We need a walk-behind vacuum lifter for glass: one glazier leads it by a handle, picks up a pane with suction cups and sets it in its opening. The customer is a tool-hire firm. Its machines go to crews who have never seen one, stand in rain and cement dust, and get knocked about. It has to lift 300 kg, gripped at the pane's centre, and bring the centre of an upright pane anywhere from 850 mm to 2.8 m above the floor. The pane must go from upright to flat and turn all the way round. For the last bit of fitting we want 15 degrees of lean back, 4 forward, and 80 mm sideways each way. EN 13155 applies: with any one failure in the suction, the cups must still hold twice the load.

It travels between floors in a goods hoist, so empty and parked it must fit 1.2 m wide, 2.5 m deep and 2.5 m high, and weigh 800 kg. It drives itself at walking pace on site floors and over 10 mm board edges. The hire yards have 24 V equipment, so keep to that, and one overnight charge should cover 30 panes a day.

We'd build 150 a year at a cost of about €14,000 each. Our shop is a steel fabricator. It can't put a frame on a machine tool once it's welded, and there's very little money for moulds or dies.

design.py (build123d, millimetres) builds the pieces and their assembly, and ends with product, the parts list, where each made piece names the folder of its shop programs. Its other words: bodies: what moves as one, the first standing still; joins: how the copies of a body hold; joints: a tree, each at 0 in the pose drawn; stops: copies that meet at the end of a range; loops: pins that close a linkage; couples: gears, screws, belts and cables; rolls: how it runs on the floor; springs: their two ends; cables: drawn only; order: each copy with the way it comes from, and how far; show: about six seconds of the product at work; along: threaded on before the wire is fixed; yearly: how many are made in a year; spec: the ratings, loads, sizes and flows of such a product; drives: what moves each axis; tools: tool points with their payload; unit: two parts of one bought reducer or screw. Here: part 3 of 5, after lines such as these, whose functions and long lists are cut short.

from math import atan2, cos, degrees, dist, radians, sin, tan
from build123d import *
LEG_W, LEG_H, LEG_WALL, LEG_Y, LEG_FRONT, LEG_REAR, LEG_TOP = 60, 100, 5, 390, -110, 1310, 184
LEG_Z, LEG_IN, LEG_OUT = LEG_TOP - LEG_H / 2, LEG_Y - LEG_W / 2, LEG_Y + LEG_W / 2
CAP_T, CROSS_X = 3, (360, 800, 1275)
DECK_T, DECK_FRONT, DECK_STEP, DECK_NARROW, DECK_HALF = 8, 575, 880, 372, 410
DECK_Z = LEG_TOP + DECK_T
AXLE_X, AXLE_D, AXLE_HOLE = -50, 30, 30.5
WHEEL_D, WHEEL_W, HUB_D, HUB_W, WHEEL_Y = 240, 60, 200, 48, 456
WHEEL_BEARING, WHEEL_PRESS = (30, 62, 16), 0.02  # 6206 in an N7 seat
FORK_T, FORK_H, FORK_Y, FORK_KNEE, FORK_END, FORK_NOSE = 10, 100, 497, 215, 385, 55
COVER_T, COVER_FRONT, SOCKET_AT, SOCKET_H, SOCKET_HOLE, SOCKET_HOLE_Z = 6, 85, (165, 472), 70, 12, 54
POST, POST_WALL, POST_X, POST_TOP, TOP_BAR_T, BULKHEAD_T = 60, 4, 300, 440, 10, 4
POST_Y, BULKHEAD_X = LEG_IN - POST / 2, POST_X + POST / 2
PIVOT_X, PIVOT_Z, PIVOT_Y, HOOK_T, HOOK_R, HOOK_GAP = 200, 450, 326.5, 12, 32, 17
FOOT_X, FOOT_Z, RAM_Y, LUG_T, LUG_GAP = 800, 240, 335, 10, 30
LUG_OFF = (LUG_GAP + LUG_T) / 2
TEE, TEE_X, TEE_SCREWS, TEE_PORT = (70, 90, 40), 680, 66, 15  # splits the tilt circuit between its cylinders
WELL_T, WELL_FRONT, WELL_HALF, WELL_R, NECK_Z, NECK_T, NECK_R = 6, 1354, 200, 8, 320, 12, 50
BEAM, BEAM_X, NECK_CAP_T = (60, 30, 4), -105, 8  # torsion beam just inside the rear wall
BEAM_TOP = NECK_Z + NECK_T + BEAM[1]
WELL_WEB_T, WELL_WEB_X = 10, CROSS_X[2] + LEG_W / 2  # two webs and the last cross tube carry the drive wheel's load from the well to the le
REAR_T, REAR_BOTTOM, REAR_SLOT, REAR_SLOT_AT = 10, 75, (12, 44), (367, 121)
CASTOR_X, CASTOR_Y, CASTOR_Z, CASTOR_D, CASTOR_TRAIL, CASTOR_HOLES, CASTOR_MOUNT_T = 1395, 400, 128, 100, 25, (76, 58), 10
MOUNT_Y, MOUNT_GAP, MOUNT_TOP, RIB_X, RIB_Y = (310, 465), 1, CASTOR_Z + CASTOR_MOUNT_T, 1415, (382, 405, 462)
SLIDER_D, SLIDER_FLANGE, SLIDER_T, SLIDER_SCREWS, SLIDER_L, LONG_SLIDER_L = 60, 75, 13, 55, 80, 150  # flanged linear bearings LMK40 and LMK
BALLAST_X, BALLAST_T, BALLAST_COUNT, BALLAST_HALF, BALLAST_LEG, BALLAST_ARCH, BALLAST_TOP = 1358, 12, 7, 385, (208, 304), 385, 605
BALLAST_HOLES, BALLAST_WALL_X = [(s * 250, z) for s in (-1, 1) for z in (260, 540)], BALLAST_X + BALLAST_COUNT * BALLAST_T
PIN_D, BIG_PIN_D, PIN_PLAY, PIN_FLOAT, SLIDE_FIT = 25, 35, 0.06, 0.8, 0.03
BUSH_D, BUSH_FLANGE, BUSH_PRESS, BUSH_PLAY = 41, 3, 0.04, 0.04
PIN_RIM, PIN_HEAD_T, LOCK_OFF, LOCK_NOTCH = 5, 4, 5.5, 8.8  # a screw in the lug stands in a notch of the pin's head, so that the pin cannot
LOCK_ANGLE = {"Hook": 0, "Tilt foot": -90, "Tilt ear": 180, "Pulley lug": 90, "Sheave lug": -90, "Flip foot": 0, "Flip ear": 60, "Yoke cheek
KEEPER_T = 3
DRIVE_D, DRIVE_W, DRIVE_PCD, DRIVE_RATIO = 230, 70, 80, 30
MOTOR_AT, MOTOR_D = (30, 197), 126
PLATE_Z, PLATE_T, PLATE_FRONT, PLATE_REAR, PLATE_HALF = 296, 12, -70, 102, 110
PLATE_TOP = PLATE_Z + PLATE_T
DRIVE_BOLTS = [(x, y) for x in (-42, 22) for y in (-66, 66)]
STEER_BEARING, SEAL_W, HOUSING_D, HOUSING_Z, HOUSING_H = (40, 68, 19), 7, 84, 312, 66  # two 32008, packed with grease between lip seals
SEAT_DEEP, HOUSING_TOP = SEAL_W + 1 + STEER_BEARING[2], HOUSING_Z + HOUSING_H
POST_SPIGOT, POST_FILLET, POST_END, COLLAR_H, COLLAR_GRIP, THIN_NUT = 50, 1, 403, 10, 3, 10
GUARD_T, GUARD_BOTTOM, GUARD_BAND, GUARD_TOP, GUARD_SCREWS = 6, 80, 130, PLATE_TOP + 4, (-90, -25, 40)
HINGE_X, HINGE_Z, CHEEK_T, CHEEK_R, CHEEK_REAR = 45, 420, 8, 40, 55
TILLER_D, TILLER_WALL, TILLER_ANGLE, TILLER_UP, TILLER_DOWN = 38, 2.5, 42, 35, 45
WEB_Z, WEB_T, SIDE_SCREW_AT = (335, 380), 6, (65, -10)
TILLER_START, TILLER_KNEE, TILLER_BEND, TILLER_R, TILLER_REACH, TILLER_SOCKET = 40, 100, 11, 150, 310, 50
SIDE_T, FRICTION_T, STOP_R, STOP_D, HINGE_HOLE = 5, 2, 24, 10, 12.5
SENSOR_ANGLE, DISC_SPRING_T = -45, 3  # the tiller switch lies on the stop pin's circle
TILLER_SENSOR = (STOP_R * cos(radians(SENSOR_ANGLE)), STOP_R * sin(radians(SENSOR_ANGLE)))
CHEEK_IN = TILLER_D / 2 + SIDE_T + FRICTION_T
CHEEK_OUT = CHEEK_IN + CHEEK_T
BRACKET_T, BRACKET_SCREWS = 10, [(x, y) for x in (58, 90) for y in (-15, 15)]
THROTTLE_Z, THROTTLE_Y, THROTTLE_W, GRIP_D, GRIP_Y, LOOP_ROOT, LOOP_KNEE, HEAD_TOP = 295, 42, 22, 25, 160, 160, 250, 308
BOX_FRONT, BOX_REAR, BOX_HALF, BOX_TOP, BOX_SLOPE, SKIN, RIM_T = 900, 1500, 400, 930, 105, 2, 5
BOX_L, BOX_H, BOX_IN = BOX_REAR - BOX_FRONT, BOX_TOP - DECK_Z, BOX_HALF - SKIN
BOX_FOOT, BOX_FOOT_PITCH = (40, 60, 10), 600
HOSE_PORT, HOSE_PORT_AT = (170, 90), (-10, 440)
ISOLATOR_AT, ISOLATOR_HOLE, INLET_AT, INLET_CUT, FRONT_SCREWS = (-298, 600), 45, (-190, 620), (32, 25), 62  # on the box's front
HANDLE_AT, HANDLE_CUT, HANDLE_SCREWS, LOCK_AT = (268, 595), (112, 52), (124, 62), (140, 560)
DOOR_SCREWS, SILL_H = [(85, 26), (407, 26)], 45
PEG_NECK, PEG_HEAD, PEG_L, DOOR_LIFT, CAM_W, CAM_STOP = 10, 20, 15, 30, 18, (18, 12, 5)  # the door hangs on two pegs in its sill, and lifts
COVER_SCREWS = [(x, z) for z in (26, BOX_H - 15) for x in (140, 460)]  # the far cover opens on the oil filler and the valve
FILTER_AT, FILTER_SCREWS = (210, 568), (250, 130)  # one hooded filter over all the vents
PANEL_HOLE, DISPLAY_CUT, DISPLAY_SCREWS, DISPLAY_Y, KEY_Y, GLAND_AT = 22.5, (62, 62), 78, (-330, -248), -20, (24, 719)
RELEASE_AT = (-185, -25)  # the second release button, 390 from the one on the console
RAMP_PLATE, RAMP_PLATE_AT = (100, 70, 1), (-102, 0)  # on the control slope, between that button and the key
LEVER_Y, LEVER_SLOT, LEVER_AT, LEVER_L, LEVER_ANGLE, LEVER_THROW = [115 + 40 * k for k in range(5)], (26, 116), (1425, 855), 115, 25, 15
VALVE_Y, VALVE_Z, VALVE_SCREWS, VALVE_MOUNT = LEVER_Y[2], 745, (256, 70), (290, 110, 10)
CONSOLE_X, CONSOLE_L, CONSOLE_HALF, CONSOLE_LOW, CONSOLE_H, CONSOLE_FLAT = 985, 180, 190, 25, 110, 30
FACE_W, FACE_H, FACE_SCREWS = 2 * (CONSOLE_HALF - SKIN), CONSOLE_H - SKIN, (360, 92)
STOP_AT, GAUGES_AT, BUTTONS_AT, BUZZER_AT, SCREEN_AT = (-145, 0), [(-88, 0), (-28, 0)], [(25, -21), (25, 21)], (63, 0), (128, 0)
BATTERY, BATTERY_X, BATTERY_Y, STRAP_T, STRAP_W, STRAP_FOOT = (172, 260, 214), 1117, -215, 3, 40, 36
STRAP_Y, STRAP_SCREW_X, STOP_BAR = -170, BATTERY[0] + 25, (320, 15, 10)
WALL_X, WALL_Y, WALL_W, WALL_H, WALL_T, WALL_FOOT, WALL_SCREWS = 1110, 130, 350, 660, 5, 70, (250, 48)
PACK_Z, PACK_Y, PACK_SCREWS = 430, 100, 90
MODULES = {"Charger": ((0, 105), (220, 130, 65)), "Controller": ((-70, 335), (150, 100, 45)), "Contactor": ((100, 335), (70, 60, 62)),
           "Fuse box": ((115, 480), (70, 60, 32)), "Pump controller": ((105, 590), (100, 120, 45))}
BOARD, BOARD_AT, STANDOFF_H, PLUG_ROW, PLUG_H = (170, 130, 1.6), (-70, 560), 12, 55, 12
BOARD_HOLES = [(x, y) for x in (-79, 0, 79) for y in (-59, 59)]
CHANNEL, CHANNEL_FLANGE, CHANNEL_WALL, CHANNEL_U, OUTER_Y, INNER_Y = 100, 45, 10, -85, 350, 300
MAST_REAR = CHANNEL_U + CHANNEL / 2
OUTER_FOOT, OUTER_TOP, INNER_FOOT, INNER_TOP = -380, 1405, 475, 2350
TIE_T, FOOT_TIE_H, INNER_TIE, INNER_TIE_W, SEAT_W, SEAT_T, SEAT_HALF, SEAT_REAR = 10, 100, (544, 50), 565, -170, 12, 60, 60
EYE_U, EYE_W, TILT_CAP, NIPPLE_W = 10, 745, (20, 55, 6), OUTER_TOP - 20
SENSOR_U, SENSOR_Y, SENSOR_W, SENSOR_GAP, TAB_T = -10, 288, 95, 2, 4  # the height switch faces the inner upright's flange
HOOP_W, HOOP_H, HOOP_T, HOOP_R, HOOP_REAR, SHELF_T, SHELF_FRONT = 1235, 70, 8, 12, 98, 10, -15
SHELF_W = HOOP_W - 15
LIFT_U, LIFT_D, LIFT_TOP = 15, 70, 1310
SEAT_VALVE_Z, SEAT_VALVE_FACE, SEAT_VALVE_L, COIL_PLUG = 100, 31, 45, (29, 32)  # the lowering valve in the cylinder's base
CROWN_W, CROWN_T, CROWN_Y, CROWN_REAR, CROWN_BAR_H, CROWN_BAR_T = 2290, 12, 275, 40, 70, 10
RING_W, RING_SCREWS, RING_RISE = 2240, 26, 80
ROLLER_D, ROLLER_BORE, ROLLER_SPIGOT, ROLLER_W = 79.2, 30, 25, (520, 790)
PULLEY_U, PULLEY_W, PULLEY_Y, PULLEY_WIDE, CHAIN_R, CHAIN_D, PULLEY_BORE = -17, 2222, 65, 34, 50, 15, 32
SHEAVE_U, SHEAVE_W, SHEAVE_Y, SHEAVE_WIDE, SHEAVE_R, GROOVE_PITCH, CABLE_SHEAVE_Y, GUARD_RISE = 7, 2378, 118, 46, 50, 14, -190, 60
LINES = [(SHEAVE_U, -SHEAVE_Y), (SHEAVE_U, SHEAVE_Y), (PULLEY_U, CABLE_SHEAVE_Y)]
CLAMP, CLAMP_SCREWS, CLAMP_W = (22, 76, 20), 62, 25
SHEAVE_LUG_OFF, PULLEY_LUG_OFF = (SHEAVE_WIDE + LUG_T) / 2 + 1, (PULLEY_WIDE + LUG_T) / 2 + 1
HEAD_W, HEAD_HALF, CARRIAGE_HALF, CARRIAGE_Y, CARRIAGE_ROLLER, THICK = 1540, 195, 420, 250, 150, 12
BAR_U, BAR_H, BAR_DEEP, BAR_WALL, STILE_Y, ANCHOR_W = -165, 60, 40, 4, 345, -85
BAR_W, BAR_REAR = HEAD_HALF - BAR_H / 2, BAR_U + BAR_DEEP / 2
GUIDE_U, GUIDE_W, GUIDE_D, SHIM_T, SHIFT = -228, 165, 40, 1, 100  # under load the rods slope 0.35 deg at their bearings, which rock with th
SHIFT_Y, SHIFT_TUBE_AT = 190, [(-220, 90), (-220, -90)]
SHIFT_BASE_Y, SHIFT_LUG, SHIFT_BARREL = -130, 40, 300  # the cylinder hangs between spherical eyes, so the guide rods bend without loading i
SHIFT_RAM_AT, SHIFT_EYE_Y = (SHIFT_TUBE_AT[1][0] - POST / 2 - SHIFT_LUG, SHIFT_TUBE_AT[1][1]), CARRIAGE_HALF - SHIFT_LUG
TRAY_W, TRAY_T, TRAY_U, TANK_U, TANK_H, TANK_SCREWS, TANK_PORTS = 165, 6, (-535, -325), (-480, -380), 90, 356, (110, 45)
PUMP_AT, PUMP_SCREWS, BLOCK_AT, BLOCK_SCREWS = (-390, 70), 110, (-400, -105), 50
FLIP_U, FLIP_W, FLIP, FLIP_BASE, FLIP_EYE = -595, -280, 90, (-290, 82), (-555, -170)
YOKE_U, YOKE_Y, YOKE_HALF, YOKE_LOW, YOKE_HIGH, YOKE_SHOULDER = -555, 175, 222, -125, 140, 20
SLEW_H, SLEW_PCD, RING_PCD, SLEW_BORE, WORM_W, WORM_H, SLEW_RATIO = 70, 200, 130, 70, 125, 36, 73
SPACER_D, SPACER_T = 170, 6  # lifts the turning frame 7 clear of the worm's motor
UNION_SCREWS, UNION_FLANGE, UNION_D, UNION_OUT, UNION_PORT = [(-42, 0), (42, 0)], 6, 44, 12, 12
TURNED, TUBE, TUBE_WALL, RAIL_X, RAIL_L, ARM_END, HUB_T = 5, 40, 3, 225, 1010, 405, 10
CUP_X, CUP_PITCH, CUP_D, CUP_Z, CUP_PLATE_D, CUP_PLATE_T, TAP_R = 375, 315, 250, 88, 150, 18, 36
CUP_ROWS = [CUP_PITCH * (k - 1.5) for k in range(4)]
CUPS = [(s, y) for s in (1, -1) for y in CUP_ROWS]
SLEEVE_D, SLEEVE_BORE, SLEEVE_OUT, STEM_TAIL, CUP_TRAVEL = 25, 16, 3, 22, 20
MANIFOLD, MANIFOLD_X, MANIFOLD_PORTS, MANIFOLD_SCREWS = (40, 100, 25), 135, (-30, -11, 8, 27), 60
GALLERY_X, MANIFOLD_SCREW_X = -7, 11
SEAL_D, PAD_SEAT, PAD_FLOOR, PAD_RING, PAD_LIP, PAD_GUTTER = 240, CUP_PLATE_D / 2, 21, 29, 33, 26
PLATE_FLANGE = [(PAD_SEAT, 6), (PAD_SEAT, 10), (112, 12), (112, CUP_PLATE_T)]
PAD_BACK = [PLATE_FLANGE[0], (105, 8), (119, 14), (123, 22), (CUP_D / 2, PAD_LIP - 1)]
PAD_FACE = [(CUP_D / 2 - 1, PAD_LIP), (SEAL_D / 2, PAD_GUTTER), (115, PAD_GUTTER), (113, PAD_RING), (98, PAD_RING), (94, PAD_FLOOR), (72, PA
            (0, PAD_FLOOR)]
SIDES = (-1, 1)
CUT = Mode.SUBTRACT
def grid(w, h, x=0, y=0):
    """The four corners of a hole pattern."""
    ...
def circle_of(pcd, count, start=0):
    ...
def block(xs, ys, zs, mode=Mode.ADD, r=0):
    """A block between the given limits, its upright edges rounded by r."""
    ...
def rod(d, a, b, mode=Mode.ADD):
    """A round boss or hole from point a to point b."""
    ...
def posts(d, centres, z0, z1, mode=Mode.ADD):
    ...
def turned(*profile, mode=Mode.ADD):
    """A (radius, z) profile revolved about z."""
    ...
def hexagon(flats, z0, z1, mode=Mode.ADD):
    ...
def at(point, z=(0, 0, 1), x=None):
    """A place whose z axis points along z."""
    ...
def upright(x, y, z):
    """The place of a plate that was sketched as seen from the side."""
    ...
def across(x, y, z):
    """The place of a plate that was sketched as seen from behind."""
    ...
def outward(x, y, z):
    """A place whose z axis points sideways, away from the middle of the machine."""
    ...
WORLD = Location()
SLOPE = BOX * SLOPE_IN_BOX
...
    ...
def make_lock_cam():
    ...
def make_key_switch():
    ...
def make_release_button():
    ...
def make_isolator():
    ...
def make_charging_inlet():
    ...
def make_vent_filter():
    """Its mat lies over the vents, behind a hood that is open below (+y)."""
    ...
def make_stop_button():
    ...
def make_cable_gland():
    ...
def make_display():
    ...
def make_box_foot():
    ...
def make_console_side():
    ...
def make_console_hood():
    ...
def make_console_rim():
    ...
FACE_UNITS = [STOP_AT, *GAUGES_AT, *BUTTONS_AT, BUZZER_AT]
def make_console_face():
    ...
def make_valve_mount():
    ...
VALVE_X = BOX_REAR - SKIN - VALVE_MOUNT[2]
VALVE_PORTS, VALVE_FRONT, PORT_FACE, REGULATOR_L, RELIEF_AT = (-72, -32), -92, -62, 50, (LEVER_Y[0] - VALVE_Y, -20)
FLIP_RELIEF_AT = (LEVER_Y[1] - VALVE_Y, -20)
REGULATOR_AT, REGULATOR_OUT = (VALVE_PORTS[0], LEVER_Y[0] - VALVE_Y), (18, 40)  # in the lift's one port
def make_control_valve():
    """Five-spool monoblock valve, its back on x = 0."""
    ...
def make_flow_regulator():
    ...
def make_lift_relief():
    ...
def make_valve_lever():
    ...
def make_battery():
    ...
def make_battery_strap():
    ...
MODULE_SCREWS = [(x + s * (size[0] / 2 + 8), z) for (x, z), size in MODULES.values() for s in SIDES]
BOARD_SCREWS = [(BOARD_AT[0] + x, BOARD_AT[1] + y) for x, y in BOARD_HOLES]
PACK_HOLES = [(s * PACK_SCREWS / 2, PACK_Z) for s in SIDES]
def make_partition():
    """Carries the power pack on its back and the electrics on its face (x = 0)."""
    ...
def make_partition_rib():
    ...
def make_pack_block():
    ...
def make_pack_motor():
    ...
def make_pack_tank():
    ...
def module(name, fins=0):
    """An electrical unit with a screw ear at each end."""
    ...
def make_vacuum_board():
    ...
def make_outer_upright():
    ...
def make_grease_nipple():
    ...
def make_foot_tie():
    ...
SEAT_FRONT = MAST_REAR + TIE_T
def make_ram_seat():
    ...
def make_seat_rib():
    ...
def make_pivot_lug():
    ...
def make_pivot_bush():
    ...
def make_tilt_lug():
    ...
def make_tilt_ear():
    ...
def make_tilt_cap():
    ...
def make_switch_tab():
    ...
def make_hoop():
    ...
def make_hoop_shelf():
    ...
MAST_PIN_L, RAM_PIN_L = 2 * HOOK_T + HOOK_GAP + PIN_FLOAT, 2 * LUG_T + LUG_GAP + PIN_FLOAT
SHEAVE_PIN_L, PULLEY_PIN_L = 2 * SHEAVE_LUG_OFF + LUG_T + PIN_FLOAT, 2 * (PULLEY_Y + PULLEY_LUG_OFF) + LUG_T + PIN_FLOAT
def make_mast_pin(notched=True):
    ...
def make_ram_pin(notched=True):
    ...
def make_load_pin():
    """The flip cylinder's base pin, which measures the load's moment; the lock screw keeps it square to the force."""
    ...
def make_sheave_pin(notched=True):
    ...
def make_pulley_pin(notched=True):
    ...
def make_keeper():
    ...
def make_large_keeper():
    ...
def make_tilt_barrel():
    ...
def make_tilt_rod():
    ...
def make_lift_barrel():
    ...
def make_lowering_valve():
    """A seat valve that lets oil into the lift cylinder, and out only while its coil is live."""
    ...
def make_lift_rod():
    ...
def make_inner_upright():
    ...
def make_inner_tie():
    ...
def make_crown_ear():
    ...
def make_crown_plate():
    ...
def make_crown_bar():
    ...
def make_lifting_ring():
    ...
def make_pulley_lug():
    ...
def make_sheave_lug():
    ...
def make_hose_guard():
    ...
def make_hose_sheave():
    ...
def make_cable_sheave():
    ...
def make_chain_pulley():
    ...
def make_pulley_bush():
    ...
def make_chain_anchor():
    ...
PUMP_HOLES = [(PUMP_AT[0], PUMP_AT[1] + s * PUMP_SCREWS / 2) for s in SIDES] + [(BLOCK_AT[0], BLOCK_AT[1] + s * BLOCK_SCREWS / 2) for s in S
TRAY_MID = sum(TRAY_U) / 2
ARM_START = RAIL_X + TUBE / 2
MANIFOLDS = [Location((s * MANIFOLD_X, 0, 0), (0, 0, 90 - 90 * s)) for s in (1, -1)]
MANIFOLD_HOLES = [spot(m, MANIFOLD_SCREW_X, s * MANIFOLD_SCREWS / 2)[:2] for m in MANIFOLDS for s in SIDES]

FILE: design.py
def make_cup_pad():
    reach = SEAL_D / 2 - 4
    with BuildPart() as p:  # moulded onto the plate; its web seals the stem's thread, and two grooves lead the vacuum out to the lip
        turned(*PAD_BACK, *PAD_FACE, (0, CUP_PLATE_T), *PLATE_FLANGE[:0:-1])
        posts(8, [(-TAP_R, 0)], CUP_PLATE_T, PAD_RING, CUT)
        block((-2, 2), (-reach, reach), (PAD_GUTTER, PAD_RING), CUT)
        block((-reach, reach), (-2, 2), (PAD_GUTTER, PAD_RING), CUT)
    return p.part


def make_cup_tap():
    with BuildPart() as p:
        rod(10, (0, 0, 8), (0, 0, 0))
        hexagon(14, -23, 0)
        rod(13, (0, 0, -15), (-22, 0, -15))
        block((-3, 3), (-12, 12), (-27, -23))
        posts(5, [(0, 0)], -18, 8, CUT)
        rod(5, (0, 0, -15), (-22, 0, -15), CUT)
    return p.part


def make_push_fitting():
    with BuildPart() as p:
        turned((0, -7), (5, -7), (5, 0), (6.5, 0), (6.5, 18), (0, 18))
        hexagon(14, 0, 6)
        Hole(3)
    return p.part


def make_manifold():
    w, l, h = MANIFOLD
    with BuildPart() as p:
        block((-w / 2, w / 2), (-l / 2, l / 2), (0, h))
        rod(10 - FINE, (GALLERY_X, -l / 2, 10), (GALLERY_X, MANIFOLD_PORTS[-1] + 6, 10), CUT)
        rod(10, (GALLERY_X, -l / 2, 10), (GALLERY_X, 10 - l / 2, 10), CUT)
        posts(10 - FINE, [(GALLERY_X, y) for y in MANIFOLD_PORTS], 12.7, h, CUT)
        with Locations(*[(GALLERY_X, y, 10) for y in MANIFOLD_PORTS]):
            Cone(0, (10 - FINE) / 2, 2.7, align=(Align.CENTER, Align.CENTER, Align.MIN), mode=CUT)  # drill points
        posts(10, [(GALLERY_X, y) for y in MANIFOLD_PORTS], h - 10, h, CUT)
        posts(5.5, [(MANIFOLD_SCREW_X, s * MANIFOLD_SCREWS / 2) for s in SIDES], 0, h, CUT)
    return p.part


# ---------------------------------------------------------------- where each copy stands; near side first
UP, DOWN, FORE, AFT, NEAR, FAR = (0, 0, 1), (0, 0, -1), (-1, 0, 0), (1, 0, 0), (0, -1, 0), (0, 1, 0)


def lifted(places, z):
    return [place * Pos(0, 0, z) for place in places]


def spread(place, centres, z=0):
    return [place * Pos(x, y, z) for x, y in centres]


def flipped(x, y, z):
    """The near copy of a side piece is the far one turned over."""
    return Location((x, y, z), (0 if y > 0 else 180, 0, 0))


def lining(y, w):
    """The place of a mast channel, open toward the middle."""
    return MAST * Location((CHANNEL_U, y, w), (0, 0, 180 if y > 0 else 0))


def clocked(point, s, name):
    """The place of a pin that points along s * y, its notch toward the lock screw in that lug."""
    return at(point, (0, s, 0), (cos(radians(LOCK_ANGLE[name])), 0, sin(radians(LOCK_ANGLE[name]))))


AXLE_Z = WHEEL_D / 2
WHEELS = [outward(AXLE_X, s * WHEEL_Y, AXLE_Z) for s in SIDES]
WHEEL_BEARINGS = [w * Pos(0, 0, z) for w in WHEELS for z in (-HUB_W / 2, BEARING_SPACER_L / 2)]
CASTORS = [Pos(CASTOR_X, s * CASTOR_Y, CASTOR_Z) for s in SIDES]
STEER_BEARINGS = [STEER * at((0, 0, HOUSING_Z + SEAT_DEEP), DOWN), STEER * Pos(0, 0, HOUSING_TOP - SEAT_DEEP)]
STEER_TOP = STEER * Pos(0, 0, COLLAR_Z)
DRIVE_AXLE, MOTOR = STEER * at((0, 0, DRIVE_D / 2), FAR), STEER * at((MOTOR_AT[0], -85, MOTOR_AT[1]), NEAR)
PACK = Pos(WALL_X, WALL_Y + WALL_T + PACK_Y, DECK_Z + PACK_Z)
VALVE = Pos(VALVE_X, VALVE_Y, VALVE_Z)
GLAND = across(BOX_REAR, *GLAND_AT)
ISOLATOR, INLET = at((BOX_FRONT, *ISOLATOR_AT), FORE), at((BOX_FRONT, *INLET_AT), FORE)
VENTS = outward(BOX_FRONT + FILTER_AT[0], BOX_HALF, DECK_Z + FILTER_AT[1])
RELEASE = SLOPE * Pos(*RELEASE_AT)
LOCK = DOOR * Pos(*LOCK_AT)
PCB = WALL * Pos(*BOARD_AT, STANDOFF_H - WALL_T)
DISPLAYS = spread(SLOPE, [(y, 0) for y in DISPLAY_Y]) + spread(FACE, [SCREEN_AT])
AXLES = [outward(AXLE_X, s * LEG_IN, AXLE_Z) for s in SIDES]
MAST_PINS = [clocked((PIVOT_X, s * (PIVOT_Y - HOOK_GAP / 2 - HOOK_T), PIVOT_Z), s, "Hook") for s in SIDES]
FLIP_PINS = [HEAD * clocked((FLIP_U, s * YOKE_Y, FLIP_W), s, "Yoke cheek") for s in SIDES]
CLEVIS = LUG_GAP / 2 + LUG_T
SHIFT_CLEVISES = [HEAD * Location((SHIFT_RAM_AT[0], y, SHIFT_RAM_AT[1]), (0, 0, turn)) for y, turn in ((SHIFT_BASE_Y, 0), (SHIFT_EYE_Y, 90))]
RAM_PINS = ([clocked((FOOT_X, s * (RAM_Y - CLEVIS), FOOT_Z), s, "Tilt foot") for s in SIDES] + [MAST * clocked((EYE_U, s * (RAM_Y - CLEVIS), EYE_W), s, "Tilt ear") for s in SIDES]
            + [HEAD * clocked((FLIP_EYE[0], -CLEVIS, FLIP_EYE[1]), 1, "Flip ear")] + [c * Rot(0, 0, LOCK_ANGLE["Shift lug"]) * at((0, 0, CLEVIS), DOWN) for c in SHIFT_CLEVISES])
LOAD_PIN = HEAD * clocked((FLIP_BASE[0], -CLEVIS, FLIP_BASE[1]), 1, "Flip foot")
SHEAVES = [MAST * clocked((SHEAVE_U, s * SHEAVE_Y, SHEAVE_W), -s, "Sheave lug") for s in SIDES] + [MAST * clocked((PULLEY_U, CABLE_SHEAVE_Y, PULLEY_W), 1, "Pulley lug")]
SHEAVE_PINS = lifted(SHEAVES, -SHEAVE_LUG_OFF - LUG_T / 2)
PULLEYS = [MAST * at((PULLEY_U, s * PULLEY_Y, PULLEY_W), FAR) for s in SIDES]
PULLEY_PINS = [MAST * clocked((PULLEY_U, PULLEY_Y + PULLEY_LUG_OFF + LUG_T / 2, PULLEY_W), -1, "Pulley lug")]
LOCK_SCREWS = [p * at((size / 2 + LOCK_OFF, 0, 0), DOWN) for size, pins in ((PIN_D, RAM_PINS + [LOAD_PIN] + SHEAVE_PINS + PULLEY_PINS), (BIG_PIN_D, MAST_PINS + FLIP_PINS)) for p in pins]
LARGE_KEEPERS = lifted(AXLES, AXLE_L) + lifted(MAST_PINS, MAST_PIN_L) + lifted(FLIP_PINS, MAST_PIN_L)

KEEPERS = lifted(RAM_PINS + [LOAD_PIN], RAM_PIN_L) + lifted(SHEAVE_PINS, SHEAVE_PIN_L) + lifted(PULLEY_PINS, PULLEY_PIN_L)
ROLLERS = ([MAST * outward(CHANNEL_U, s * INNER_Y, w) for s in SIDES for w in ROLLER_W]
           + [HEAD * outward(CHANNEL_U, s * CARRIAGE_Y, k * CARRIAGE_ROLLER) for s in SIDES for k in SIDES])
ANCHORS = [MAST * Pos(PULLEY_U + CHAIN_R, s * PULLEY_Y, SHELF_W) for s in SIDES] + [HEAD * Pos(PULLEY_U - CHAIN_R, s * PULLEY_Y, ANCHOR_W) for s in SIDES]
CLAMPS = [place * Pos(u + side * SHEAVE_R, y, w + SHELF_T / 2) for u, y in LINES for place, side, w in ((MAST, 1, SHELF_W), (HEAD, -1, CLAMP_W))]
LIFT_RAM = MAST * Pos(LIFT_U, 0, SEAT_W)
SEAT_VALVE = LIFT_RAM * upright(0, -SEAT_VALVE_FACE, SEAT_VALVE_Z)
GUIDE_BEARINGS = [HEAD * at((GUIDE_U, s * (SHIFT_Y + THICK + SLIDER_T), k * GUIDE_W), (0, -s, 0)) for s in SIDES for k in SIDES]
WORM = SLEW * at((0, WORM_W, WORM_H), (1, 0, 0), (0, 0, -1))
CUP_PLACES = [FRAME * Location((s * CUP_X, y, 0), (0, 0, 90 - 90 * s)) for s, y in CUPS]
ARMS = [FRAME * at((s * ARM_START, y, TUBE / 2), (s, 0, 0), UP) for s, y in CUPS]
NUT_M16 = 14.8

PLACES = {
    "Leg": [across(LEG_FRONT, s * LEG_Y, LEG_Z) for s in SIDES],
    "Leg cap": [across(x, s * LEG_Y, LEG_Z) for x in (LEG_FRONT - CAP_T / 2, LEG_REAR + CAP_T / 2) for s in SIDES],
    "Cross tube": [at((x, -LEG_IN, LEG_Z), FAR) for x in CROSS_X],
    "Fork": [flipped(AXLE_X, s * FORK_Y, AXLE_Z) for s in SIDES],
    "Fork cover": [flipped(COVER_FRONT, s * LEG_OUT, AXLE_Z + (FORK_H + COVER_T) / 2) for s in SIDES],
    "Rest socket": [Pos(SOCKET_AT[0], s * SOCKET_AT[1], AXLE_Z + FORK_H / 2 + COVER_T) for s in SIDES],
    "Post": [Pos(POST_X, s * POST_Y, LEG_TOP - LEG_H) for s in SIDES],
    "Top bar": [Pos(POST_X, 0, POST_TOP + TOP_BAR_T / 2)],
    "Bulkhead": [across(BULKHEAD_X - 2 * POST_WALL - BULKHEAD_T / 2, 0, (POST_TOP + LEG_TOP - 20) / 2)],
    "Gusset": [upright(BULKHEAD_X, s * (LEG_IN - 14), LEG_TOP) for s in SIDES],
    "Hook": [upright(PIVOT_X, s * (PIVOT_Y + k * (HOOK_GAP + HOOK_T) / 2), PIVOT_Z) for s in SIDES for k in SIDES],
    "Tilt foot": [upright(FOOT_X, s * (RAM_Y + k * LUG_OFF), FOOT_Z) for s in SIDES for k in SIDES],
    "Deck": [Pos(DECK_FRONT, 0, LEG_TOP + DECK_T / 2)],
    "Drive well": [Pos(WELL_FRONT, 0, REAR_BOTTOM)], "Well web": [upright(WELL_WEB_X + WELL_WEB_L / 2, s * (WELL_HALF + WELL_WEB_T / 2), LEG_Z) for s in SIDES],
    "Neck plate": [STEER * Pos(0, 0, NECK_Z + NECK_T / 2)],
    "Neck beam": [STEER * at((BEAM_X, -WELL_HALF, BEAM_TOP - BEAM[1] / 2), FAR)], "Neck cap": [STEER * Pos(0, 0, BEAM_TOP + NECK_CAP_T / 2)],
    "Neck grommet": [STEER * Pos(*NECK_PORT, NECK_Z + NECK_T / 2)],
    "Steering housing": [STEER * Pos(0, 0, HOUSING_Z)],
    "Rear plate": [at((BOX_REAR - REAR_T / 2, s * REAR_MID[0], REAR_MID[1]), (s, 0, 0), (0, s, 0)) for s in SIDES],
    "Castor mount": [flipped(CASTOR_MOUNT_X, s * CASTOR_MOUNT_Y, CASTOR_Z + CASTOR_MOUNT_T / 2) for s in SIDES],
    "Castor rib": [at((RIB_X, 0, MOUNT_TOP), (s, 0, 0), (0, s, 0)) for s in SIDES],
    "Plunger": spread(WORLD, PLUNGERS, MOUNT_TOP + PLUNGER_L / 2), "Castor spring": spread(WORLD, PLUNGERS, MOUNT_TOP), "Plunger washer": spread(WORLD, PLUNGERS, MOUNT_TOP + PLUNGER_L),
    "Plunger bolt": [place for x, y in PLUNGERS for place in (at((x, y, CASTOR_Z), DOWN), Pos(x, y, MOUNT_TOP + PLUNGER_L + 3))],
    "Plunger bearing": spread(WORLD, PLUNGERS, DECK_Z), "Plunger bearing screw": spread(WORLD, SLIDER_TAPS, DECK_Z + SLIDER_T),
    "Battery stop": [Pos(BATTERY_X, BATTERY_Y + s * (BATTERY[1] + STOP_BAR[1] + 1) / 2, DECK_Z + STOP_BAR[2] / 2) for s in SIDES],
    "Ballast plate": [across(BALLAST_WALL_X - (k + 0.5) * BALLAST_T, 0, 0) for k in range(BALLAST_COUNT)], "Ballast wall": [across(BALLAST_WALL_X + BALLAST_T / 2, 0, 0)],
    "Ballast bolt": [at((BALLAST_X, y, z), FORE) for y, z in BALLAST_HOLES], "Ballast nut": [across(BALLAST_WALL_X + BALLAST_T, y, z) for y, z in BALLAST_HOLES],
    "Wheel hub": WHEELS, "Tyre": WHEELS, "Wheel bearing inner": WHEEL_BEARINGS, "Wheel bearing outer": WHEEL_BEARINGS, "Axle": AXLES,
    "Wheel spacer": [w * Pos(0, 0, z) for w in WHEELS for z in (-HUB_W / 2 - WHEEL_SPACER_L, HUB_W / 2)],
    "Bearing spacer": lifted(WHEELS, -BEARING_SPACER_L / 2),
    "Castor plate": CASTORS, "Castor fork": CASTORS,
    "Castor wheel": [c * at((CASTOR_TRAIL, 0, CASTOR_D / 2 - CASTOR_Z), FAR) for c in CASTORS],
    "Castor screw": [c * at((x, y, -4), DOWN) for c in CASTORS for x, y in grid(*CASTOR_HOLES)],

    "Drive plate": [STEER * Pos(0, 0, PLATE_Z + PLATE_T / 2)],
    "Steering post": [STEER * Pos(0, 0, PLATE_Z)],
    "Steering bearing inner": STEER_BEARINGS, "Steering bearing outer": STEER_BEARINGS,
    "Steering seal": lifted(STEER_BEARINGS, SEAT_DEEP - SEAL_W), "Seal collar": [STEER_TOP], "Steering nut": [STEER_TOP * Pos(0, 0, COLLAR_H + k * THIN_NUT) for k in (0, 1)],
    "Drive guard": [STEER],
    "Guard screw": [STEER * across(PLATE_REAR + GUARD_T, y, PLATE_Z + PLATE_T / 2) for y in GUARD_SCREWS],
    "Tiller cheek": [STEER * upright(HINGE_X, s * (CHEEK_IN + CHEEK_T / 2), HINGE_Z) for s in SIDES],
    "Tiller web": [STEER * across(HINGE_X + CHEEK_REAR + WEB_T / 2, 0, sum(WEB_Z) / 2)],
    "Side screw": [TILLER * outward(SIDE_SCREW_AT[0], s * (TILLER_D / 2 + SIDE_T), SIDE_SCREW_AT[1]) for s in SIDES],
    "Tiller foot": [STEER * Pos(BRACKET_X, 0, PLATE_TOP + BRACKET_T / 2)], "Bracket screw": spread(STEER, BRACKET_SCREWS, PLATE_TOP + BRACKET_T),
    "Tiller switch": [TILLER * at((TILLER_SENSOR[0], TILLER_D / 2, TILLER_SENSOR[1]), NEAR)],
    "Drive case": [STEER], "Drive hub": [DRIVE_AXLE], "Drive wheel": [DRIVE_AXLE],
    "Drive motor": [MOTOR], "Drive rotor": [MOTOR], "Brake cover": [MOTOR * Pos(0, 0, 40)],
    "Drive bolt": spread(STEER, DRIVE_BOLTS, PLATE_TOP),
    "Wheel screw": spread(DRIVE_AXLE, circle_of(DRIVE_PCD, 5), -8),
    "Tiller side": [TILLER * upright(0, s * (TILLER_D + SIDE_T) / 2, 0) for s in SIDES],
    "Tiller sleeve": [TILLER * at((0, -TILLER_D / 2, 0), FAR)],
    "Tiller tube": [TILLER],
    "Tiller stop pin": [TILLER * at((-STOP_R, -35, 0), FAR)],
    "Friction disc": [TILLER * upright(0, s * (CHEEK_IN - FRICTION_T / 2), 0) for s in SIDES],
    "Disc spring": [TILLER * outward(0, -CHEEK_OUT, 0)], "Hinge bolt": [TILLER * outward(0, -CHEEK_OUT - DISC_SPRING_T, 0)], "Hinge nut": [TILLER * outward(0, CHEEK_OUT, 0)],
    "Tiller head": [GRIP], "Belly button": [GRIP * Pos(0, 0, HEAD_TOP)],
    "Throttle": [GRIP * at((0, s * THROTTLE_Y, THROTTLE_Z), (0, s, 0), (s, 0, 0)) for s in SIDES],
    "Head screw": [GRIP * outward(0, -24, TILLER_SOCKET / 2)],

    "Box shell": [upright(BOX_FRONT, 0, DECK_Z)],
    "Box front": [across(BOX_FRONT + SKIN / 2, 0, DECK_Z)],
    "Hose grommet": [across(BOX_FRONT + SKIN / 2, *HOSE_PORT_AT)],
    "Box side": [upright(BOX_FRONT, BOX_HALF - SKIN / 2, DECK_Z)], "Cover screw": [outward(BOX_FRONT + x, BOX_HALF, DECK_Z + z) for x, z in COVER_SCREWS],
    "Door rim": [upright(BOX_FRONT, s * (BOX_IN - RIM_T / 2), DECK_Z) for s in SIDES], "Door": [DOOR * Pos(0, 0, -SKIN / 2)],
    "Door handle": [DOOR * Pos(*HANDLE_AT)], "Handle screw": spread(DOOR, grid(*HANDLE_SCREWS, *HANDLE_AT), 3),
    "Handle nut": [DOOR * at((x, y, -SKIN), DOWN) for x, y in grid(*HANDLE_SCREWS, *HANDLE_AT)],
    "Door lock": [LOCK], "Lock cam": [LOCK * Location((0, 0, -LOCK_DEEP), (90, 0, 0))], "Cam screw": [LOCK * at((0, 0, -LOCK_DEEP - CAM_T), DOWN)],
    "Door screw": spread(DOOR, DOOR_SCREWS), "Door peg": spread(DOOR, DOOR_SCREWS, -SKIN),
    "Cam stop": [LOCK * Pos(-44, (CAM_W + CAM_STOP[1] + 1) / 2, -SKIN - RIM_T - CAM_STOP[2] / 2)],
    "Isolator": [ISOLATOR], "Charging inlet": [INLET],
    "Vent filter": [VENTS], "Vent screw": spread(VENTS, grid(*FILTER_SCREWS), 4), "Vent nut": [VENTS * at((x, y, -SKIN), DOWN) for x, y in grid(*FILTER_SCREWS)],
    "Front screw": [p * Pos(s * FRONT_SCREWS / 2, 0, 4) for p in (ISOLATOR, INLET) for s in SIDES],
    "Front nut": [p * at((s * FRONT_SCREWS / 2, 0, -SKIN), DOWN) for p in (ISOLATOR, INLET) for s in SIDES],
    "Box foot": spread(WORLD, BOX_FEET, DECK_Z + BOX_FOOT[2] / 2), "Box screw": [at((x, y, LEG_TOP), DOWN) for x, y in BOX_FEET],
    "Tee block": [Pos(TEE_X, 0, DECK_Z)], "Tee screw": spread(WORLD, TEE_TAPS, DECK_Z + TEE[2]),
    "Deck washer": spread(WORLD, DECK_TAPS_M8, DECK_Z + WALL_T), "Deck screw": spread(WORLD, DECK_TAPS_M8, DECK_Z + WALL_T + 1.6),
    "Console side": [upright(CONSOLE_X, s * (CONSOLE_HALF - SKIN / 2), BOX_TOP) for s in SIDES],
    "Console hood": [upright(CONSOLE_X, 0, BOX_TOP)],
    "Console rim": [FACE * Pos(0, 0, -SKIN - RIM_T / 2)], "Console face": [FACE * Pos(0, 0, -SKIN / 2)],
    "Face screw": spread(FACE, grid(*FACE_SCREWS)),
    "Stop button": spread(FACE, [STOP_AT]), "Vacuum gauge": spread(FACE, GAUGES_AT), "Alarm": spread(FACE, [BUZZER_AT]),
    "Attach button": spread(FACE, BUTTONS_AT[:1]), "Release button": spread(FACE, BUTTONS_AT[1:]) + [RELEASE],
    "Key switch": [SLOPE * Pos(KEY_Y, 0)], "Cable gland": [GLAND],
    "Ramp plate": [SLOPE * Pos(*RAMP_PLATE_AT, RAMP_PLATE[2] / 2 + 0.03)],
    "Panel nut": [p * at((0, 0, -SKIN), DOWN) for p in (*spread(FACE, FACE_UNITS), SLOPE * Pos(KEY_Y, 0), GLAND, LOCK, RELEASE)],
    "Display": DISPLAYS[:2], "Battery display": DISPLAYS[2:],
    "Display screw": [d * Pos(0, s * DISPLAY_SCREWS / 2, 4) for d in DISPLAYS for s in SIDES],
    "Display nut": [d * at((0, s * DISPLAY_SCREWS / 2, -SKIN), DOWN) for d in DISPLAYS for s in SIDES],
    "Valve mount": [VALVE * across(VALVE_MOUNT[2] / 2, 0, 0)], "Control valve": [VALVE],
    "Valve lever": [Location((LEVER_AT[0], y, LEVER_AT[1]), (0, 90 - LEVER_ANGLE, 0)) for y in LEVER_Y],
    "Flow regulator": [VALVE * at((*REGULATOR_AT, PORT_FACE), DOWN)], "Lift relief": [VALVE * at((VALVE_FRONT, *RELIEF_AT), FORE)],
    "Flip relief": [VALVE * at((VALVE_FRONT, *FLIP_RELIEF_AT), FORE)],
    "Valve screw": [VALVE * at((-11, y, z), FORE) for y, z in grid(*VALVE_SCREWS)],
    "Battery": [Pos(BATTERY_X + s * BATTERY[0] / 2, BATTERY_Y, DECK_Z) for s in SIDES],
    "Battery strap": [upright(BATTERY_X, STRAP_Y, DECK_Z)], "Strap screw": spread(WORLD, DECK_TAPS_M6, DECK_Z + STRAP_T),
    "Partition": [across(WALL_X, WALL_Y, DECK_Z)], "Partition rib": [across(WALL_X + s * (WALL_W / 2 - WALL_T), WALL_Y + WALL_T, DECK_Z + WALL_T) for s in SIDES],
    "Pump block": [PACK], "Pump motor": [PACK * Pos(0, 0, 35)], "Oil tank": [PACK * Pos(0, 0, -35)], "Pack bolt": spread(WALL, PACK_HOLES),
    **{name: [WALL * Pos(*centre)] for name, (centre, size) in MODULES.items()},
    "Module screw": spread(WALL, MODULE_SCREWS, 5),
    "Standoff": spread(WALL, BOARD_SCREWS, -WALL_T), "Vacuum board": [PCB], "Board screw": spread(PCB, BOARD_HOLES, BOARD[2]),

    "Outer upright": [lining(s * OUTER_Y, OUTER_FOOT) for s in SIDES],
    "Grease nipple": [MAST * outward(CHANNEL_U, s * OUTER_Y, NIPPLE_W) for s in SIDES],
    "Foot tie": [MAST * across(MAST_REAR + TIE_T / 2, 0, OUTER_FOOT)],
    "Ram seat": [LIFT_RAM * Pos(0, 0, -SEAT_T / 2)],
    "Seat rib": [MAST * upright(SEAT_FRONT, s * 42, SEAT_W - SEAT_T) for s in SIDES],
    "Pivot lug": [MAST * upright(0, s * (PIVOT_Y - BUSH_FLANGE / 2), 0) for s in SIDES],
    "Pivot bush": [MAST * at((0, s * (PIVOT_Y + (THICK - BUSH_FLANGE) / 2), 0), (0, -s, 0)) for s in SIDES] + [HEAD * outward(FLIP_U, s * SHIFT_Y, FLIP_W) for s in SIDES],
    "Tilt lug": [MAST * upright(EYE_U, s * (RAM_Y + LUG_OFF), EYE_W) for s in SIDES],
    "Tilt ear": [MAST * upright(EYE_U, s * (RAM_Y - LUG_OFF), EYE_W) for s in SIDES],
    "Tilt cap": [MAST * Pos(MAST_REAR + TILT_CAP[0] / 2, s * (OUTER_Y + LUG_T - TILT_CAP[1] / 2), EYE_W + 45 + TILT_CAP[2] / 2) for s in SIDES],
    "Switch tab": [MAST * Pos(0, 0, SENSOR_W)], "Height switch": [MAST * across(SENSOR_U, SENSOR_Y, SENSOR_W)],
    "Hoop": [MAST * Pos(0, 0, HOOP_W)], "Hoop shelf": [MAST * Pos(0, 0, SHELF_W)],
    "Mast pin": MAST_PINS, "Flip pin": FLIP_PINS, "Ram pin": RAM_PINS, "Load pin": [LOAD_PIN], "Sheave pin": SHEAVE_PINS, "Pulley pin": PULLEY_PINS, "Lock screw": LOCK_SCREWS,
    "Keeper": KEEPERS, "Keeper screw": lifted(KEEPERS, KEEPER_T), "Large keeper": LARGE_KEEPERS, "Large keeper screw": lifted(LARGE_KEEPERS, KEEPER_T),
    "Tilt barrel": TILT_RAMS, "Tilt rod": TILT_RAMS, "Lift barrel": [LIFT_RAM], "Lift rod": [LIFT_RAM], "Lowering valve": [SEAT_VALVE],
    "Ram bolt": [LIFT_RAM * at((0, 0, -SEAT_T), DOWN)],
    "Rod bolt": [MAST * Pos(LIFT_U, 0, CROWN_W + CROWN_T)] + [HEAD * outward(GUIDE_U, s * (CARRIAGE_HALF + THICK), k * GUIDE_W) for s in SIDES for k in SIDES],
    "Chain anchor": ANCHORS,
    "Anchor nut": [a * place for a, t in zip(ANCHORS, (SHELF_T, SHELF_T, THICK, THICK)) for place in (at((0, 0, t / 2 + NUT_M16), DOWN), at((0, 0, -t / 2), DOWN))],

    "Inner upright": [lining(s * INNER_Y, INNER_FOOT) for s in SIDES],
    "Inner tie": [MAST * across(MAST_REAR + TIE_T / 2, 0, INNER_TIE_W)],
    "Crown ear": [MAST * upright(MAST_REAR, s * (CROWN_Y - LUG_T / 2), INNER_TOP) for s in SIDES],
    "Crown plate": [MAST * Pos((CROWN_REAR + MAST_REAR) / 2, 0, CROWN_W + CROWN_T / 2)],
    "Crown bar": [MAST * across(CROWN_REAR + CROWN_BAR_T / 2, 0, INNER_TOP - CROWN_BAR_H / 2)],
    "Lifting ring": [MAST * across(CROWN_REAR + CROWN_BAR_T + 3, 0, RING_W)],
    "Lifting ring screw": [MAST * across(CROWN_REAR + CROWN_BAR_T + 6, s * RING_SCREWS / 2, RING_W + RING_RISE) for s in SIDES],
    "Pulley lug": [MAST * upright(PULLEY_U, y + k * off, PULLEY_W) for y, off in ((CABLE_SHEAVE_Y, SHEAVE_LUG_OFF), (-PULLEY_Y, PULLEY_LUG_OFF), (PULLEY_Y, PULLEY_LUG_OFF)) for k in SIDES],
    "Sheave lug": [MAST * upright(SHEAVE_U, s * SHEAVE_Y + k * SHEAVE_LUG_OFF, SHEAVE_W) for s in SIDES for k in SIDES],
    "Hose guard": [MAST * at((SHEAVE_U, s * SHEAVE_Y, SHEAVE_W + GUARD_RISE), FAR) for s in SIDES],
    "Hose sheave": SHEAVES[:2], "Cable sheave": SHEAVES[2:], "Chain pulley": PULLEYS, "Pulley bush": lifted(PULLEYS, -(PULLEY_WIDE + 1) / 2),
    "Roller stub": ROLLERS, "Roller inner": ROLLERS, "Roller": ROLLERS,

    "Carriage side": [HEAD * upright(CHANNEL_U, s * (CARRIAGE_Y - THICK / 2), 0) for s in SIDES],
    "Carriage bar": [HEAD * at((BAR_U, -CARRIAGE_HALF, k * BAR_W), FAR) for k in SIDES],
    "Carriage stile": [HEAD * across(BAR_U, s * STILE_Y, 0) for s in SIDES],
    "Carriage end": [HEAD * upright(GUIDE_U, s * (CARRIAGE_HALF + THICK / 2), 0) for s in SIDES],
    "Anchor bar": [HEAD * Pos(PULLEY_U - CHAIN_R, 0, ANCHOR_W)],
    "Anchor rib": [HEAD * across(-112, 0, ANCHOR_W - THICK / 2 - 20)], "Clamp bar": [HEAD * Pos(0, 0, CLAMP_W)],
    "Hose clamp": CLAMPS[:4], "Cable clamp": CLAMPS[4:], "Clamp screw": [c * Pos(0, s * CLAMP_SCREWS / 2, CLAMP[2]) for c in CLAMPS for s in SIDES],
    "Guide rod": [HEAD * at((GUIDE_U, -SHIM_T / 2, k * GUIDE_W), FAR) for k in SIDES], "Rod shim": [HEAD * at((GUIDE_U, CARRIAGE_HALF - SHIM_T, k * GUIDE_W), FAR) for k in SIDES],
    "Guide bearing": GUIDE_BEARINGS, "Guide bearing screw": [b * at((x, y, 0), DOWN) for b in GUIDE_BEARINGS for x, y in grid(SLIDER_SCREWS, SLIDER_SCREWS)],
    "Shift side": [HEAD * upright(0, s * (SHIFT_Y + THICK / 2), 0) for s in SIDES],
    "Shift tube": [HEAD * at((u, -SHIFT_Y, w), FAR) for u, w in SHIFT_TUBE_AT],
    "Flip foot": [HEAD * upright(FLIP_BASE[0], s * LUG_OFF, FLIP_BASE[1]) for s in SIDES],
    "Tank tray": [HEAD * Pos(TRAY_MID, 0, TRAY_W + TRAY_T / 2)],
    "Vacuum tank": [HEAD * Location((u, 0, TRAY_W + TRAY_T), (0, 0, 90 - 90 * s)) for s, u in zip(SIDES, TANK_U)], "Tank gauge": [HEAD * Pos(u, 0, TRAY_W + TRAY_T + TANK_H) for u in TANK_U],
    "Tank screw": [HEAD * Pos(u, s * TANK_SCREWS / 2, TRAY_W + TRAY_T + 4.5) for u in TANK_U for s in SIDES],
    "Vacuum pump": [HEAD * at((PUMP_AT[0], s * SHIFT_Y, PUMP_AT[1]), (0, -s, 0), (s, 0, 0)) for s in SIDES],
    "Vacuum block": [HEAD * at((BLOCK_AT[0], s * SHIFT_Y, BLOCK_AT[1]), (0, -s, 0), (s, 0, 0)) for s in SIDES],
    "Pump screw": [HEAD * outward(u, s * (SHIFT_Y + THICK), w) for s in SIDES for u, w in PUMP_HOLES],
    "Shift barrel": [SHIFT_RAM], "Shift rod": [SHIFT_RAM], "Shift lug": [c * Pos(0, 0, s * LUG_OFF) for c in SHIFT_CLEVISES for s in SIDES],
    "Flip barrel": [FLIP_RAM], "Flip rod": [FLIP_RAM],
    "Yoke plate": [HEAD * across(YOKE_U + THICK / 2, 0, 0)], "Yoke rib": [HEAD * Pos(YOKE_U, 0, YOKE_LOW - TIE_T / 2)],
    "Yoke cheek": [HEAD * upright(FLIP_U, s * (YOKE_Y + THICK / 2 + k * (THICK + HOOK_GAP)), FLIP_W) for s in SIDES for k in (0, 1)],
    "Flip ear": [HEAD * upright(FLIP_EYE[0], s * LUG_OFF, FLIP_EYE[1]) for s in SIDES],
    "Slew housing": [SLEW], "Slew ring": [SLEW * Rot(0, 0, -TURNED)], "Slew worm": [WORM], "Slew motor": [WORM * Pos(0, 0, 110)],
    "Union body": [SLEW], "Union rotor": [SLEW * Rot(0, 0, -TURNED)], "Union screw": [SLEW * at((x, y, -THICK - UNION_FLANGE), DOWN) for x, y in UNION_SCREWS],
    "Slew bolt": [SLEW * at((x, y, -THICK), DOWN) for x, y in circle_of(SLEW_PCD, 6)],

    "Frame rail": [FRAME * at((s * RAIL_X, -RAIL_L / 2, TUBE / 2), FAR) for s in (1, -1)],

    "Frame rung": [FRAME * across(TUBE / 2 - RAIL_X, y, TUBE / 2) for y in CUP_ROWS],
    "Cup arm": ARMS, "Frame hub": [FRAME * Pos(0, 0, -HUB_T / 2)], "Hub bolt": spread(FRAME, circle_of(RING_PCD, 6)),
    "Hub spacer": [FRAME * Pos(0, 0, -HUB_T - SPACER_T / 2)],
    "Tube plug": lifted(ARMS, ARM_END - ARM_START) + [FRAME * at((s * RAIL_X, k * RAIL_L / 2, TUBE / 2), (0, k, 0)) for s in (1, -1) for k in SIDES],
    "Cup sleeve": CUP_PLACES, "Cup stem": CUP_PLACES, "Cup spring": lifted(CUP_PLACES, TUBE + SLEEVE_OUT),
    "Cup plate": lifted(CUP_PLACES, CUP_Z), "Cup pad": lifted(CUP_PLACES, CUP_Z),
    "Cup tap": [c * Pos(-TAP_R, 0, CUP_Z) for c in CUP_PLACES],
    "Stem washer": [c * at((0, 0, -SLEEVE_OUT), DOWN) for c in CUP_PLACES], "Stem nut": [c * at((0, 0, -SLEEVE_OUT - 2.5), DOWN) for c in CUP_PLACES],
    "Manifold": [FRAME * m for m in MANIFOLDS], "Manifold screw": spread(FRAME, MANIFOLD_HOLES, MANIFOLD[2]),
    "Push fitting": [FRAME * m * p for m in MANIFOLDS for p in (at((GALLERY_X, -MANIFOLD[1] / 2, 10), NEAR), *[Pos(GALLERY_X, y, MANIFOLD[2]) for y in MANIFOLD_PORTS])],
}


def copies(name, piece):
    return [place * piece for place in PLACES[name]]


if __name__ == "__main__":
    assembly = Compound(children=[
        *copies("Leg", make_leg()),  # Leg
        *copies("Leg cap", make_leg_cap()),  # Leg cap
        *copies("Cross tube", make_cross_tube()),  # Cross tube
        *copies("Fork", make_fork()),  # Fork
        *copies("Fork cover", make_fork_cover()),  # Fork cover
        *copies("Rest socket", make_rest_socket()),  # Rest socket
        *copies("Post", make_post()),  # Post
        *copies("Top bar", make_top_bar()),  # Top bar
        *copies("Bulkhead", make_bulkhead()),  # Bulkhead
        *copies("Gusset", make_gusset()),  # Gusset
        *copies("Hook", make_hook()),  # Hook
        *copies("Tilt foot", make_tilt_foot()),  # Tilt foot
        *copies("Deck", make_deck()),  # Deck
        *copies("Drive well", make_drive_well()),  # Drive well
        *copies("Well web", make_well_web()),  # Well web
        *copies("Neck plate", make_neck_plate()),  # Neck plate
        *copies("Neck beam", make_neck_beam()),  # Neck beam
        *copies("Neck cap", make_neck_cap()),  # Neck cap
        *copies("Neck grommet", make_neck_grommet()),  # Neck grommet
        *copies("Steering housing", make_steering_housing()),  # Steering housing
        *copies("Rear plate", make_rear_plate()),  # Rear plate
        *copies("Castor mount", make_castor_mount()),  # Castor mount
        *copies("Castor rib", make_castor_rib()),  # Castor rib
        *copies("Plunger", make_plunger()),  # Plunger
        *copies("Castor spring", make_castor_spring()),  # Castor spring
        *copies("Plunger washer", ring(17, 50, 3, 0)),  # Plunger washer
        *copies("Plunger bolt", bolt(16, 30)),  # Plunger bolt
        *copies("Plunger bearing", slider(LONG_SLIDER_L)),  # Plunger bearing
        *copies("Plunger bearing screw", cap_screw(8, 25)),  # Plunger bearing screw
        *copies("Battery stop", make_battery_stop()),  # Battery stop
        *copies("Ballast wall", make_ballast_wall()),  # Ballast wall
        *copies("Ballast plate", make_ballast_plate()),  # Ballast plate
        *copies("Ballast bolt", bolt(12, 120)),  # Ballast bolt
        *copies("Ballast nut", nut(12, 14.4)),  # Ballast nut
        *copies("Wheel hub", make_wheel_hub()),  # Wheel hub
        *copies("Tyre", make_tyre()),  # Tyre
        *copies("Wheel bearing inner", bearing_ring(WHEEL_BEARING, False)),  # Wheel bearing inner
        *copies("Wheel bearing outer", bearing_ring(WHEEL_BEARING, True)),  # Wheel bearing outer
        *copies("Axle", make_axle()),  # Axle
        *copies("Wheel spacer", make_wheel_spacer()),  # Wheel spacer
        *copies("Bearing spacer", make_bearing_spacer()),  # Bearing spacer
        *copies("Castor plate", make_castor_plate()),  # Castor plate
        *copies("Castor fork", make_castor_fork()),  # Castor fork
        *copies("Castor wheel", make_castor_wheel()),  # Castor wheel
        *copies("Castor screw", cap_screw(8, 16)),  # Castor screw
        *copies("Drive plate", make_drive_plate()),  # Drive plate
        *copies("Steering post", make_steering_post()),  # Steering post
        *copies("Steering bearing inner", taper_ring(False)),  # Steering bearing inner
        *copies("Steering bearing outer", taper_ring(True)),  # Steering bearing outer
        *copies("Steering seal", make_steering_seal()),  # Steering seal
        *copies("Seal collar", make_seal_collar()),  # Seal collar
        *copies("Steering nut", nut(20, THIN_NUT)),  # Steering nut
        *copies("Drive guard", make_drive_guard()),  # Drive guard
        *copies("Guard screw", button_screw(6, 16)),  # Guard screw
        *copies("Tiller cheek", make_tiller_cheek()),  # Tiller cheek
        *copies("Tiller web", make_tiller_web()),  # Tiller web
        *copies("Side screw", button_screw(5, 6)),  # Side screw
        *copies("Tiller foot", make_tiller_foot()),  # Tiller foot
        *copies("Bracket screw", cap_screw(8, 20)),  # Bracket screw
        *copies("Tiller switch", proximity_switch(SIDE_T - 0.3, 20)),  # Tiller switch
        *copies("Drive case", make_drive_case()),  # Drive case
        *copies("Drive hub", make_drive_hub()),  # Drive hub
        *copies("Drive wheel", make_drive_wheel()),  # Drive wheel
        *copies("Drive motor", make_drive_motor()),  # Drive motor
        *copies("Drive rotor", make_drive_rotor()),  # Drive rotor
        *copies("Brake cover", make_brake_cover()),  # Brake cover
        *copies("Drive bolt", bolt(10, 25)),  # Drive bolt
        *copies("Wheel screw", cap_screw(10, 25)),  # Wheel screw
        *copies("Tiller side", make_tiller_side()),  # Tiller side
        *copies("Tiller sleeve", make_tiller_sleeve()),  # Tiller sleeve
        *copies("Tiller tube", make_tiller_tube()),  # Tiller tube
        *copies("Tiller stop pin", make_dowel()),  # Tiller stop pin
        *copies("Friction disc", make_friction_disc()),  # Friction disc
        *copies("Disc spring", ring(12.2, 25, DISC_SPRING_T, 0)),  # Disc spring
        *copies("Hinge bolt", bolt(12, 90)),  # Hinge bolt
        *copies("Hinge nut", nut(12, 14.4)),  # Hinge nut
        *copies("Tiller head", make_tiller_head()),  # Tiller head
        *copies("Belly button", make_belly_button()),  # Belly button
        *copies("Throttle", make_throttle()),  # Throttle
        *copies("Head screw", cap_screw(6, 50)),  # Head screw
        *copies("Box shell", make_box_shell()),  # Box shell
        *copies("Box front", make_box_front()),  # Box front
        *copies("Hose grommet", make_hose_grommet()),  # Hose grommet
        *copies("Box side", make_box_side()),  # Box side
        *copies("Vent filter", make_vent_filter()),  # Vent filter
        *copies("Vent screw", button_screw(4, 12)),  # Vent screw
        *copies("Vent nut", nut(4, 5)),  # Vent nut
        *copies("Cover screw", button_screw(5, 8)),  # Cover screw
        *copies("Door rim", make_door_rim()),  # Door rim
        *copies("Door", make_door()),  # Door
        *copies("Door handle", make_door_handle()),  # Door handle
        *copies("Handle screw", button_screw(4, 12)),  # Handle screw
        *copies("Handle nut", nut(4, 5)),  # Handle nut
        *copies("Door lock", make_door_lock()),  # Door lock
        *copies("Lock cam", make_lock_cam()),  # Lock cam
        *copies("Cam screw", button_screw(5, 8)),  # Cam screw
        *copies("Door screw", button_screw(5, 8)),  # Door screw
        *copies("Door peg", make_door_peg()),  # Door peg
        *copies("Cam stop", make_cam_stop()),  # Cam stop
        *copies("Isolator", make_isolator()),  # Isolator
        *copies("Charging inlet", make_charging_inlet()),  # Charging inlet
        *copies("Front screw", button_screw(4, 12)),  # Front screw
        *copies("Front nut", nut(4, 5)),  # Front nut
        *copies("Box foot", make_box_foot()),  # Box foot
        *copies("Box screw", bolt(8, 20)),  # Box screw
        *copies("Tee block", make_tee_block()),  # Tee block
        *copies("Tee screw", cap_screw(6, 50)),  # Tee screw
        *copies("Deck washer", ring(8.4, 16, 1.6, 0)),  # Deck washer
        *copies("Deck screw", bolt(8, 16)),  # Deck screw
        *copies("Console side", make_console_side()),  # Console side
        *copies("Console hood", make_console_hood()),  # Console hood
        *copies("Console rim", make_console_rim()),  # Console rim
        *copies("Console face", make_console_face()),  # Console face
        *copies("Face screw", button_screw(4, 8)),  # Face screw
        *copies("Stop button", make_stop_button()),  # Stop button
        *copies("Vacuum gauge", panel_unit(52, 12, 30)),  # Vacuum gauge
        *copies("Attach button", panel_unit(29, 10, 40)),  # Attach button
        *copies("Release button", make_release_button()),  # Release button
        *copies("Alarm", panel_unit(29, 14, 35)),  # Alarm
        *copies("Key switch", make_key_switch()),  # Key switch
        *copies("Ramp plate", flat(*RAMP_PLATE, r=4)),  # Ramp plate
        *copies("Cable gland", make_cable_gland()),  # Cable gland
        *copies("Panel nut", nut(22, 5)),  # Panel nut
        *copies("Display", make_display()),  # Display
        *copies("Battery display", make_display()),  # Battery display
        *copies("Display screw", button_screw(4, 12)),  # Display screw
        *copies("Display nut", nut(4, 5)),  # Display nut
        *copies("Valve mount", make_valve_mount()),  # Valve mount
        *copies("Control valve", make_control_valve()),  # Control valve
        *copies("Valve lever", make_valve_lever()),  # Valve lever
        *copies("Flow regulator", make_flow_regulator()),  # Flow regulator
        *copies("Lift relief", make_lift_relief()),  # Lift relief
        *copies("Flip relief", make_lift_relief()),  # Flip relief
        *copies("Valve screw", cap_screw(8, 20)),  # Valve screw
        *copies("Battery", make_battery()),  # Battery
        *copies("Battery strap", make_battery_strap()),  # Battery strap
        *copies("Strap screw", cap_screw(6, 12)),  # Strap screw
        *copies("Partition", make_partition()),  # Partition
        *copies("Partition rib", make_partition_rib()),  # Partition rib
        *copies("Pump block", make_pack_block()),  # Pump block
        *copies("Pump motor", make_pack_motor()),  # Pump motor
        *copies("Oil tank", make_pack_tank()),  # Oil tank
        *copies("Pack bolt", bolt(10, 20)),  # Pack bolt
        *copies("Charger", module("Charger", 12)),  # Charger
        *copies("Controller", module("Controller", 8)),  # Controller
        *copies("Pump controller", module("Pump controller", 6)),  # Pump controller
        *copies("Contactor", module("Contactor")),  # Contactor
        *copies("Fuse box", module("Fuse box")),  # Fuse box
        *copies("Module screw", cap_screw(5, 10)),  # Module screw
        *copies("Standoff", ring(3, 4.2, STANDOFF_H, 0)),  # Standoff
        *copies("Vacuum board", make_vacuum_board()),  # Vacuum board
        *copies("Board screw", button_screw(3, 8)),  # Board screw
        *copies("Outer upright", make_outer_upright()),  # Outer upright
        *copies("Grease nipple", make_grease_nipple()),  # Grease nipple
        *copies("Foot tie", make_foot_tie()),  # Foot tie
        *copies("Ram seat", make_ram_seat()),  # Ram seat
        *copies("Seat rib", make_seat_rib()),  # Seat rib
        *copies("Pivot lug", make_pivot_lug()),  # Pivot lug
        *copies("Pivot bush", make_pivot_bush()),  # Pivot bush
        *copies("Tilt lug", make_tilt_lug()),  # Tilt lug
        *copies("Tilt ear", make_tilt_ear()),  # Tilt ear
        *copies("Tilt cap", make_tilt_cap()),  # Tilt cap
        *copies("Switch tab", make_switch_tab()),  # Switch tab
        *copies("Height switch", proximity_switch(SENSOR_U - MAST_REAR - SENSOR_GAP, 16)),  # Height switch
        *copies("Hoop", make_hoop()),  # Hoop
        *copies("Hoop shelf", make_hoop_shelf()),  # Hoop shelf
        *copies("Mast pin", make_mast_pin()),  # Mast pin
        *copies("Flip pin", make_mast_pin()),  # Flip pin
        *copies("Ram pin", make_ram_pin()),  # Ram pin
        *copies("Load pin", make_load_pin()),  # Load pin
        *copies("Sheave pin", make_sheave_pin()),  # Sheave pin
        *copies("Pulley pin", make_pulley_pin()),  # Pulley pin
        *copies("Lock screw", cap_screw(5, 8)),  # Lock screw
        *copies("Keeper", make_keeper()),  # Keeper
        *copies("Keeper screw", bolt(8, 16)),  # Keeper screw
        *copies("Large keeper", make_large_keeper()),  # Large keeper
        *copies("Large keeper screw", bolt(10, 16)),  # Large keeper screw
        *copies("Tilt barrel", make_tilt_barrel()),  # Tilt barrel
        *copies("Tilt rod", make_tilt_rod()),  # Tilt rod
        *copies("Lift barrel", make_lift_barrel()),  # Lift barrel
        *copies("Lift rod", make_lift_rod()),  # Lift rod
        *copies("Lowering valve", make_lowering_valve()),  # Lowering valve
        *copies("Ram bolt", bolt(12, 30)),  # Ram bolt
        *copies("Rod bolt", bolt(16, 35)),  # Rod bolt
        *copies("Chain anchor", make_chain_anchor()),  # Chain anchor
        *copies("Anchor nut", nut(16, NUT_M16)),  # Anchor nut
        *copies("Inner upright", make_inner_upright()),  # Inner upright
        *copies("Inner tie", make_inner_tie()),  # Inner tie
        *copies("Crown ear", make_crown_ear()),  # Crown ear
        *copies("Crown plate", make_crown_plate()),  # Crown plate
        *copies("Crown bar", make_crown_bar()),  # Crown bar
        *copies("Lifting ring", make_lifting_ring()),  # Lifting ring
        *copies("Lifting ring screw", cap_screw(8, 16)),  # Lifting ring screw
        *copies("Pulley lug", make_pulley_lug()),  # Pulley lug
        *copies("Sheave lug", make_sheave_lug()),  # Sheave lug
        *copies("Hose guard", make_hose_guard()),  # Hose guard
        *copies("Hose sheave", make_hose_sheave()),  # Hose sheave
        *copies("Cable sheave", make_cable_sheave()),  # Cable sheave
        *copies("Chain pulley", make_chain_pulley()),  # Chain pulley
        *copies("Pulley bush", make_pulley_bush()),  # Pulley bush
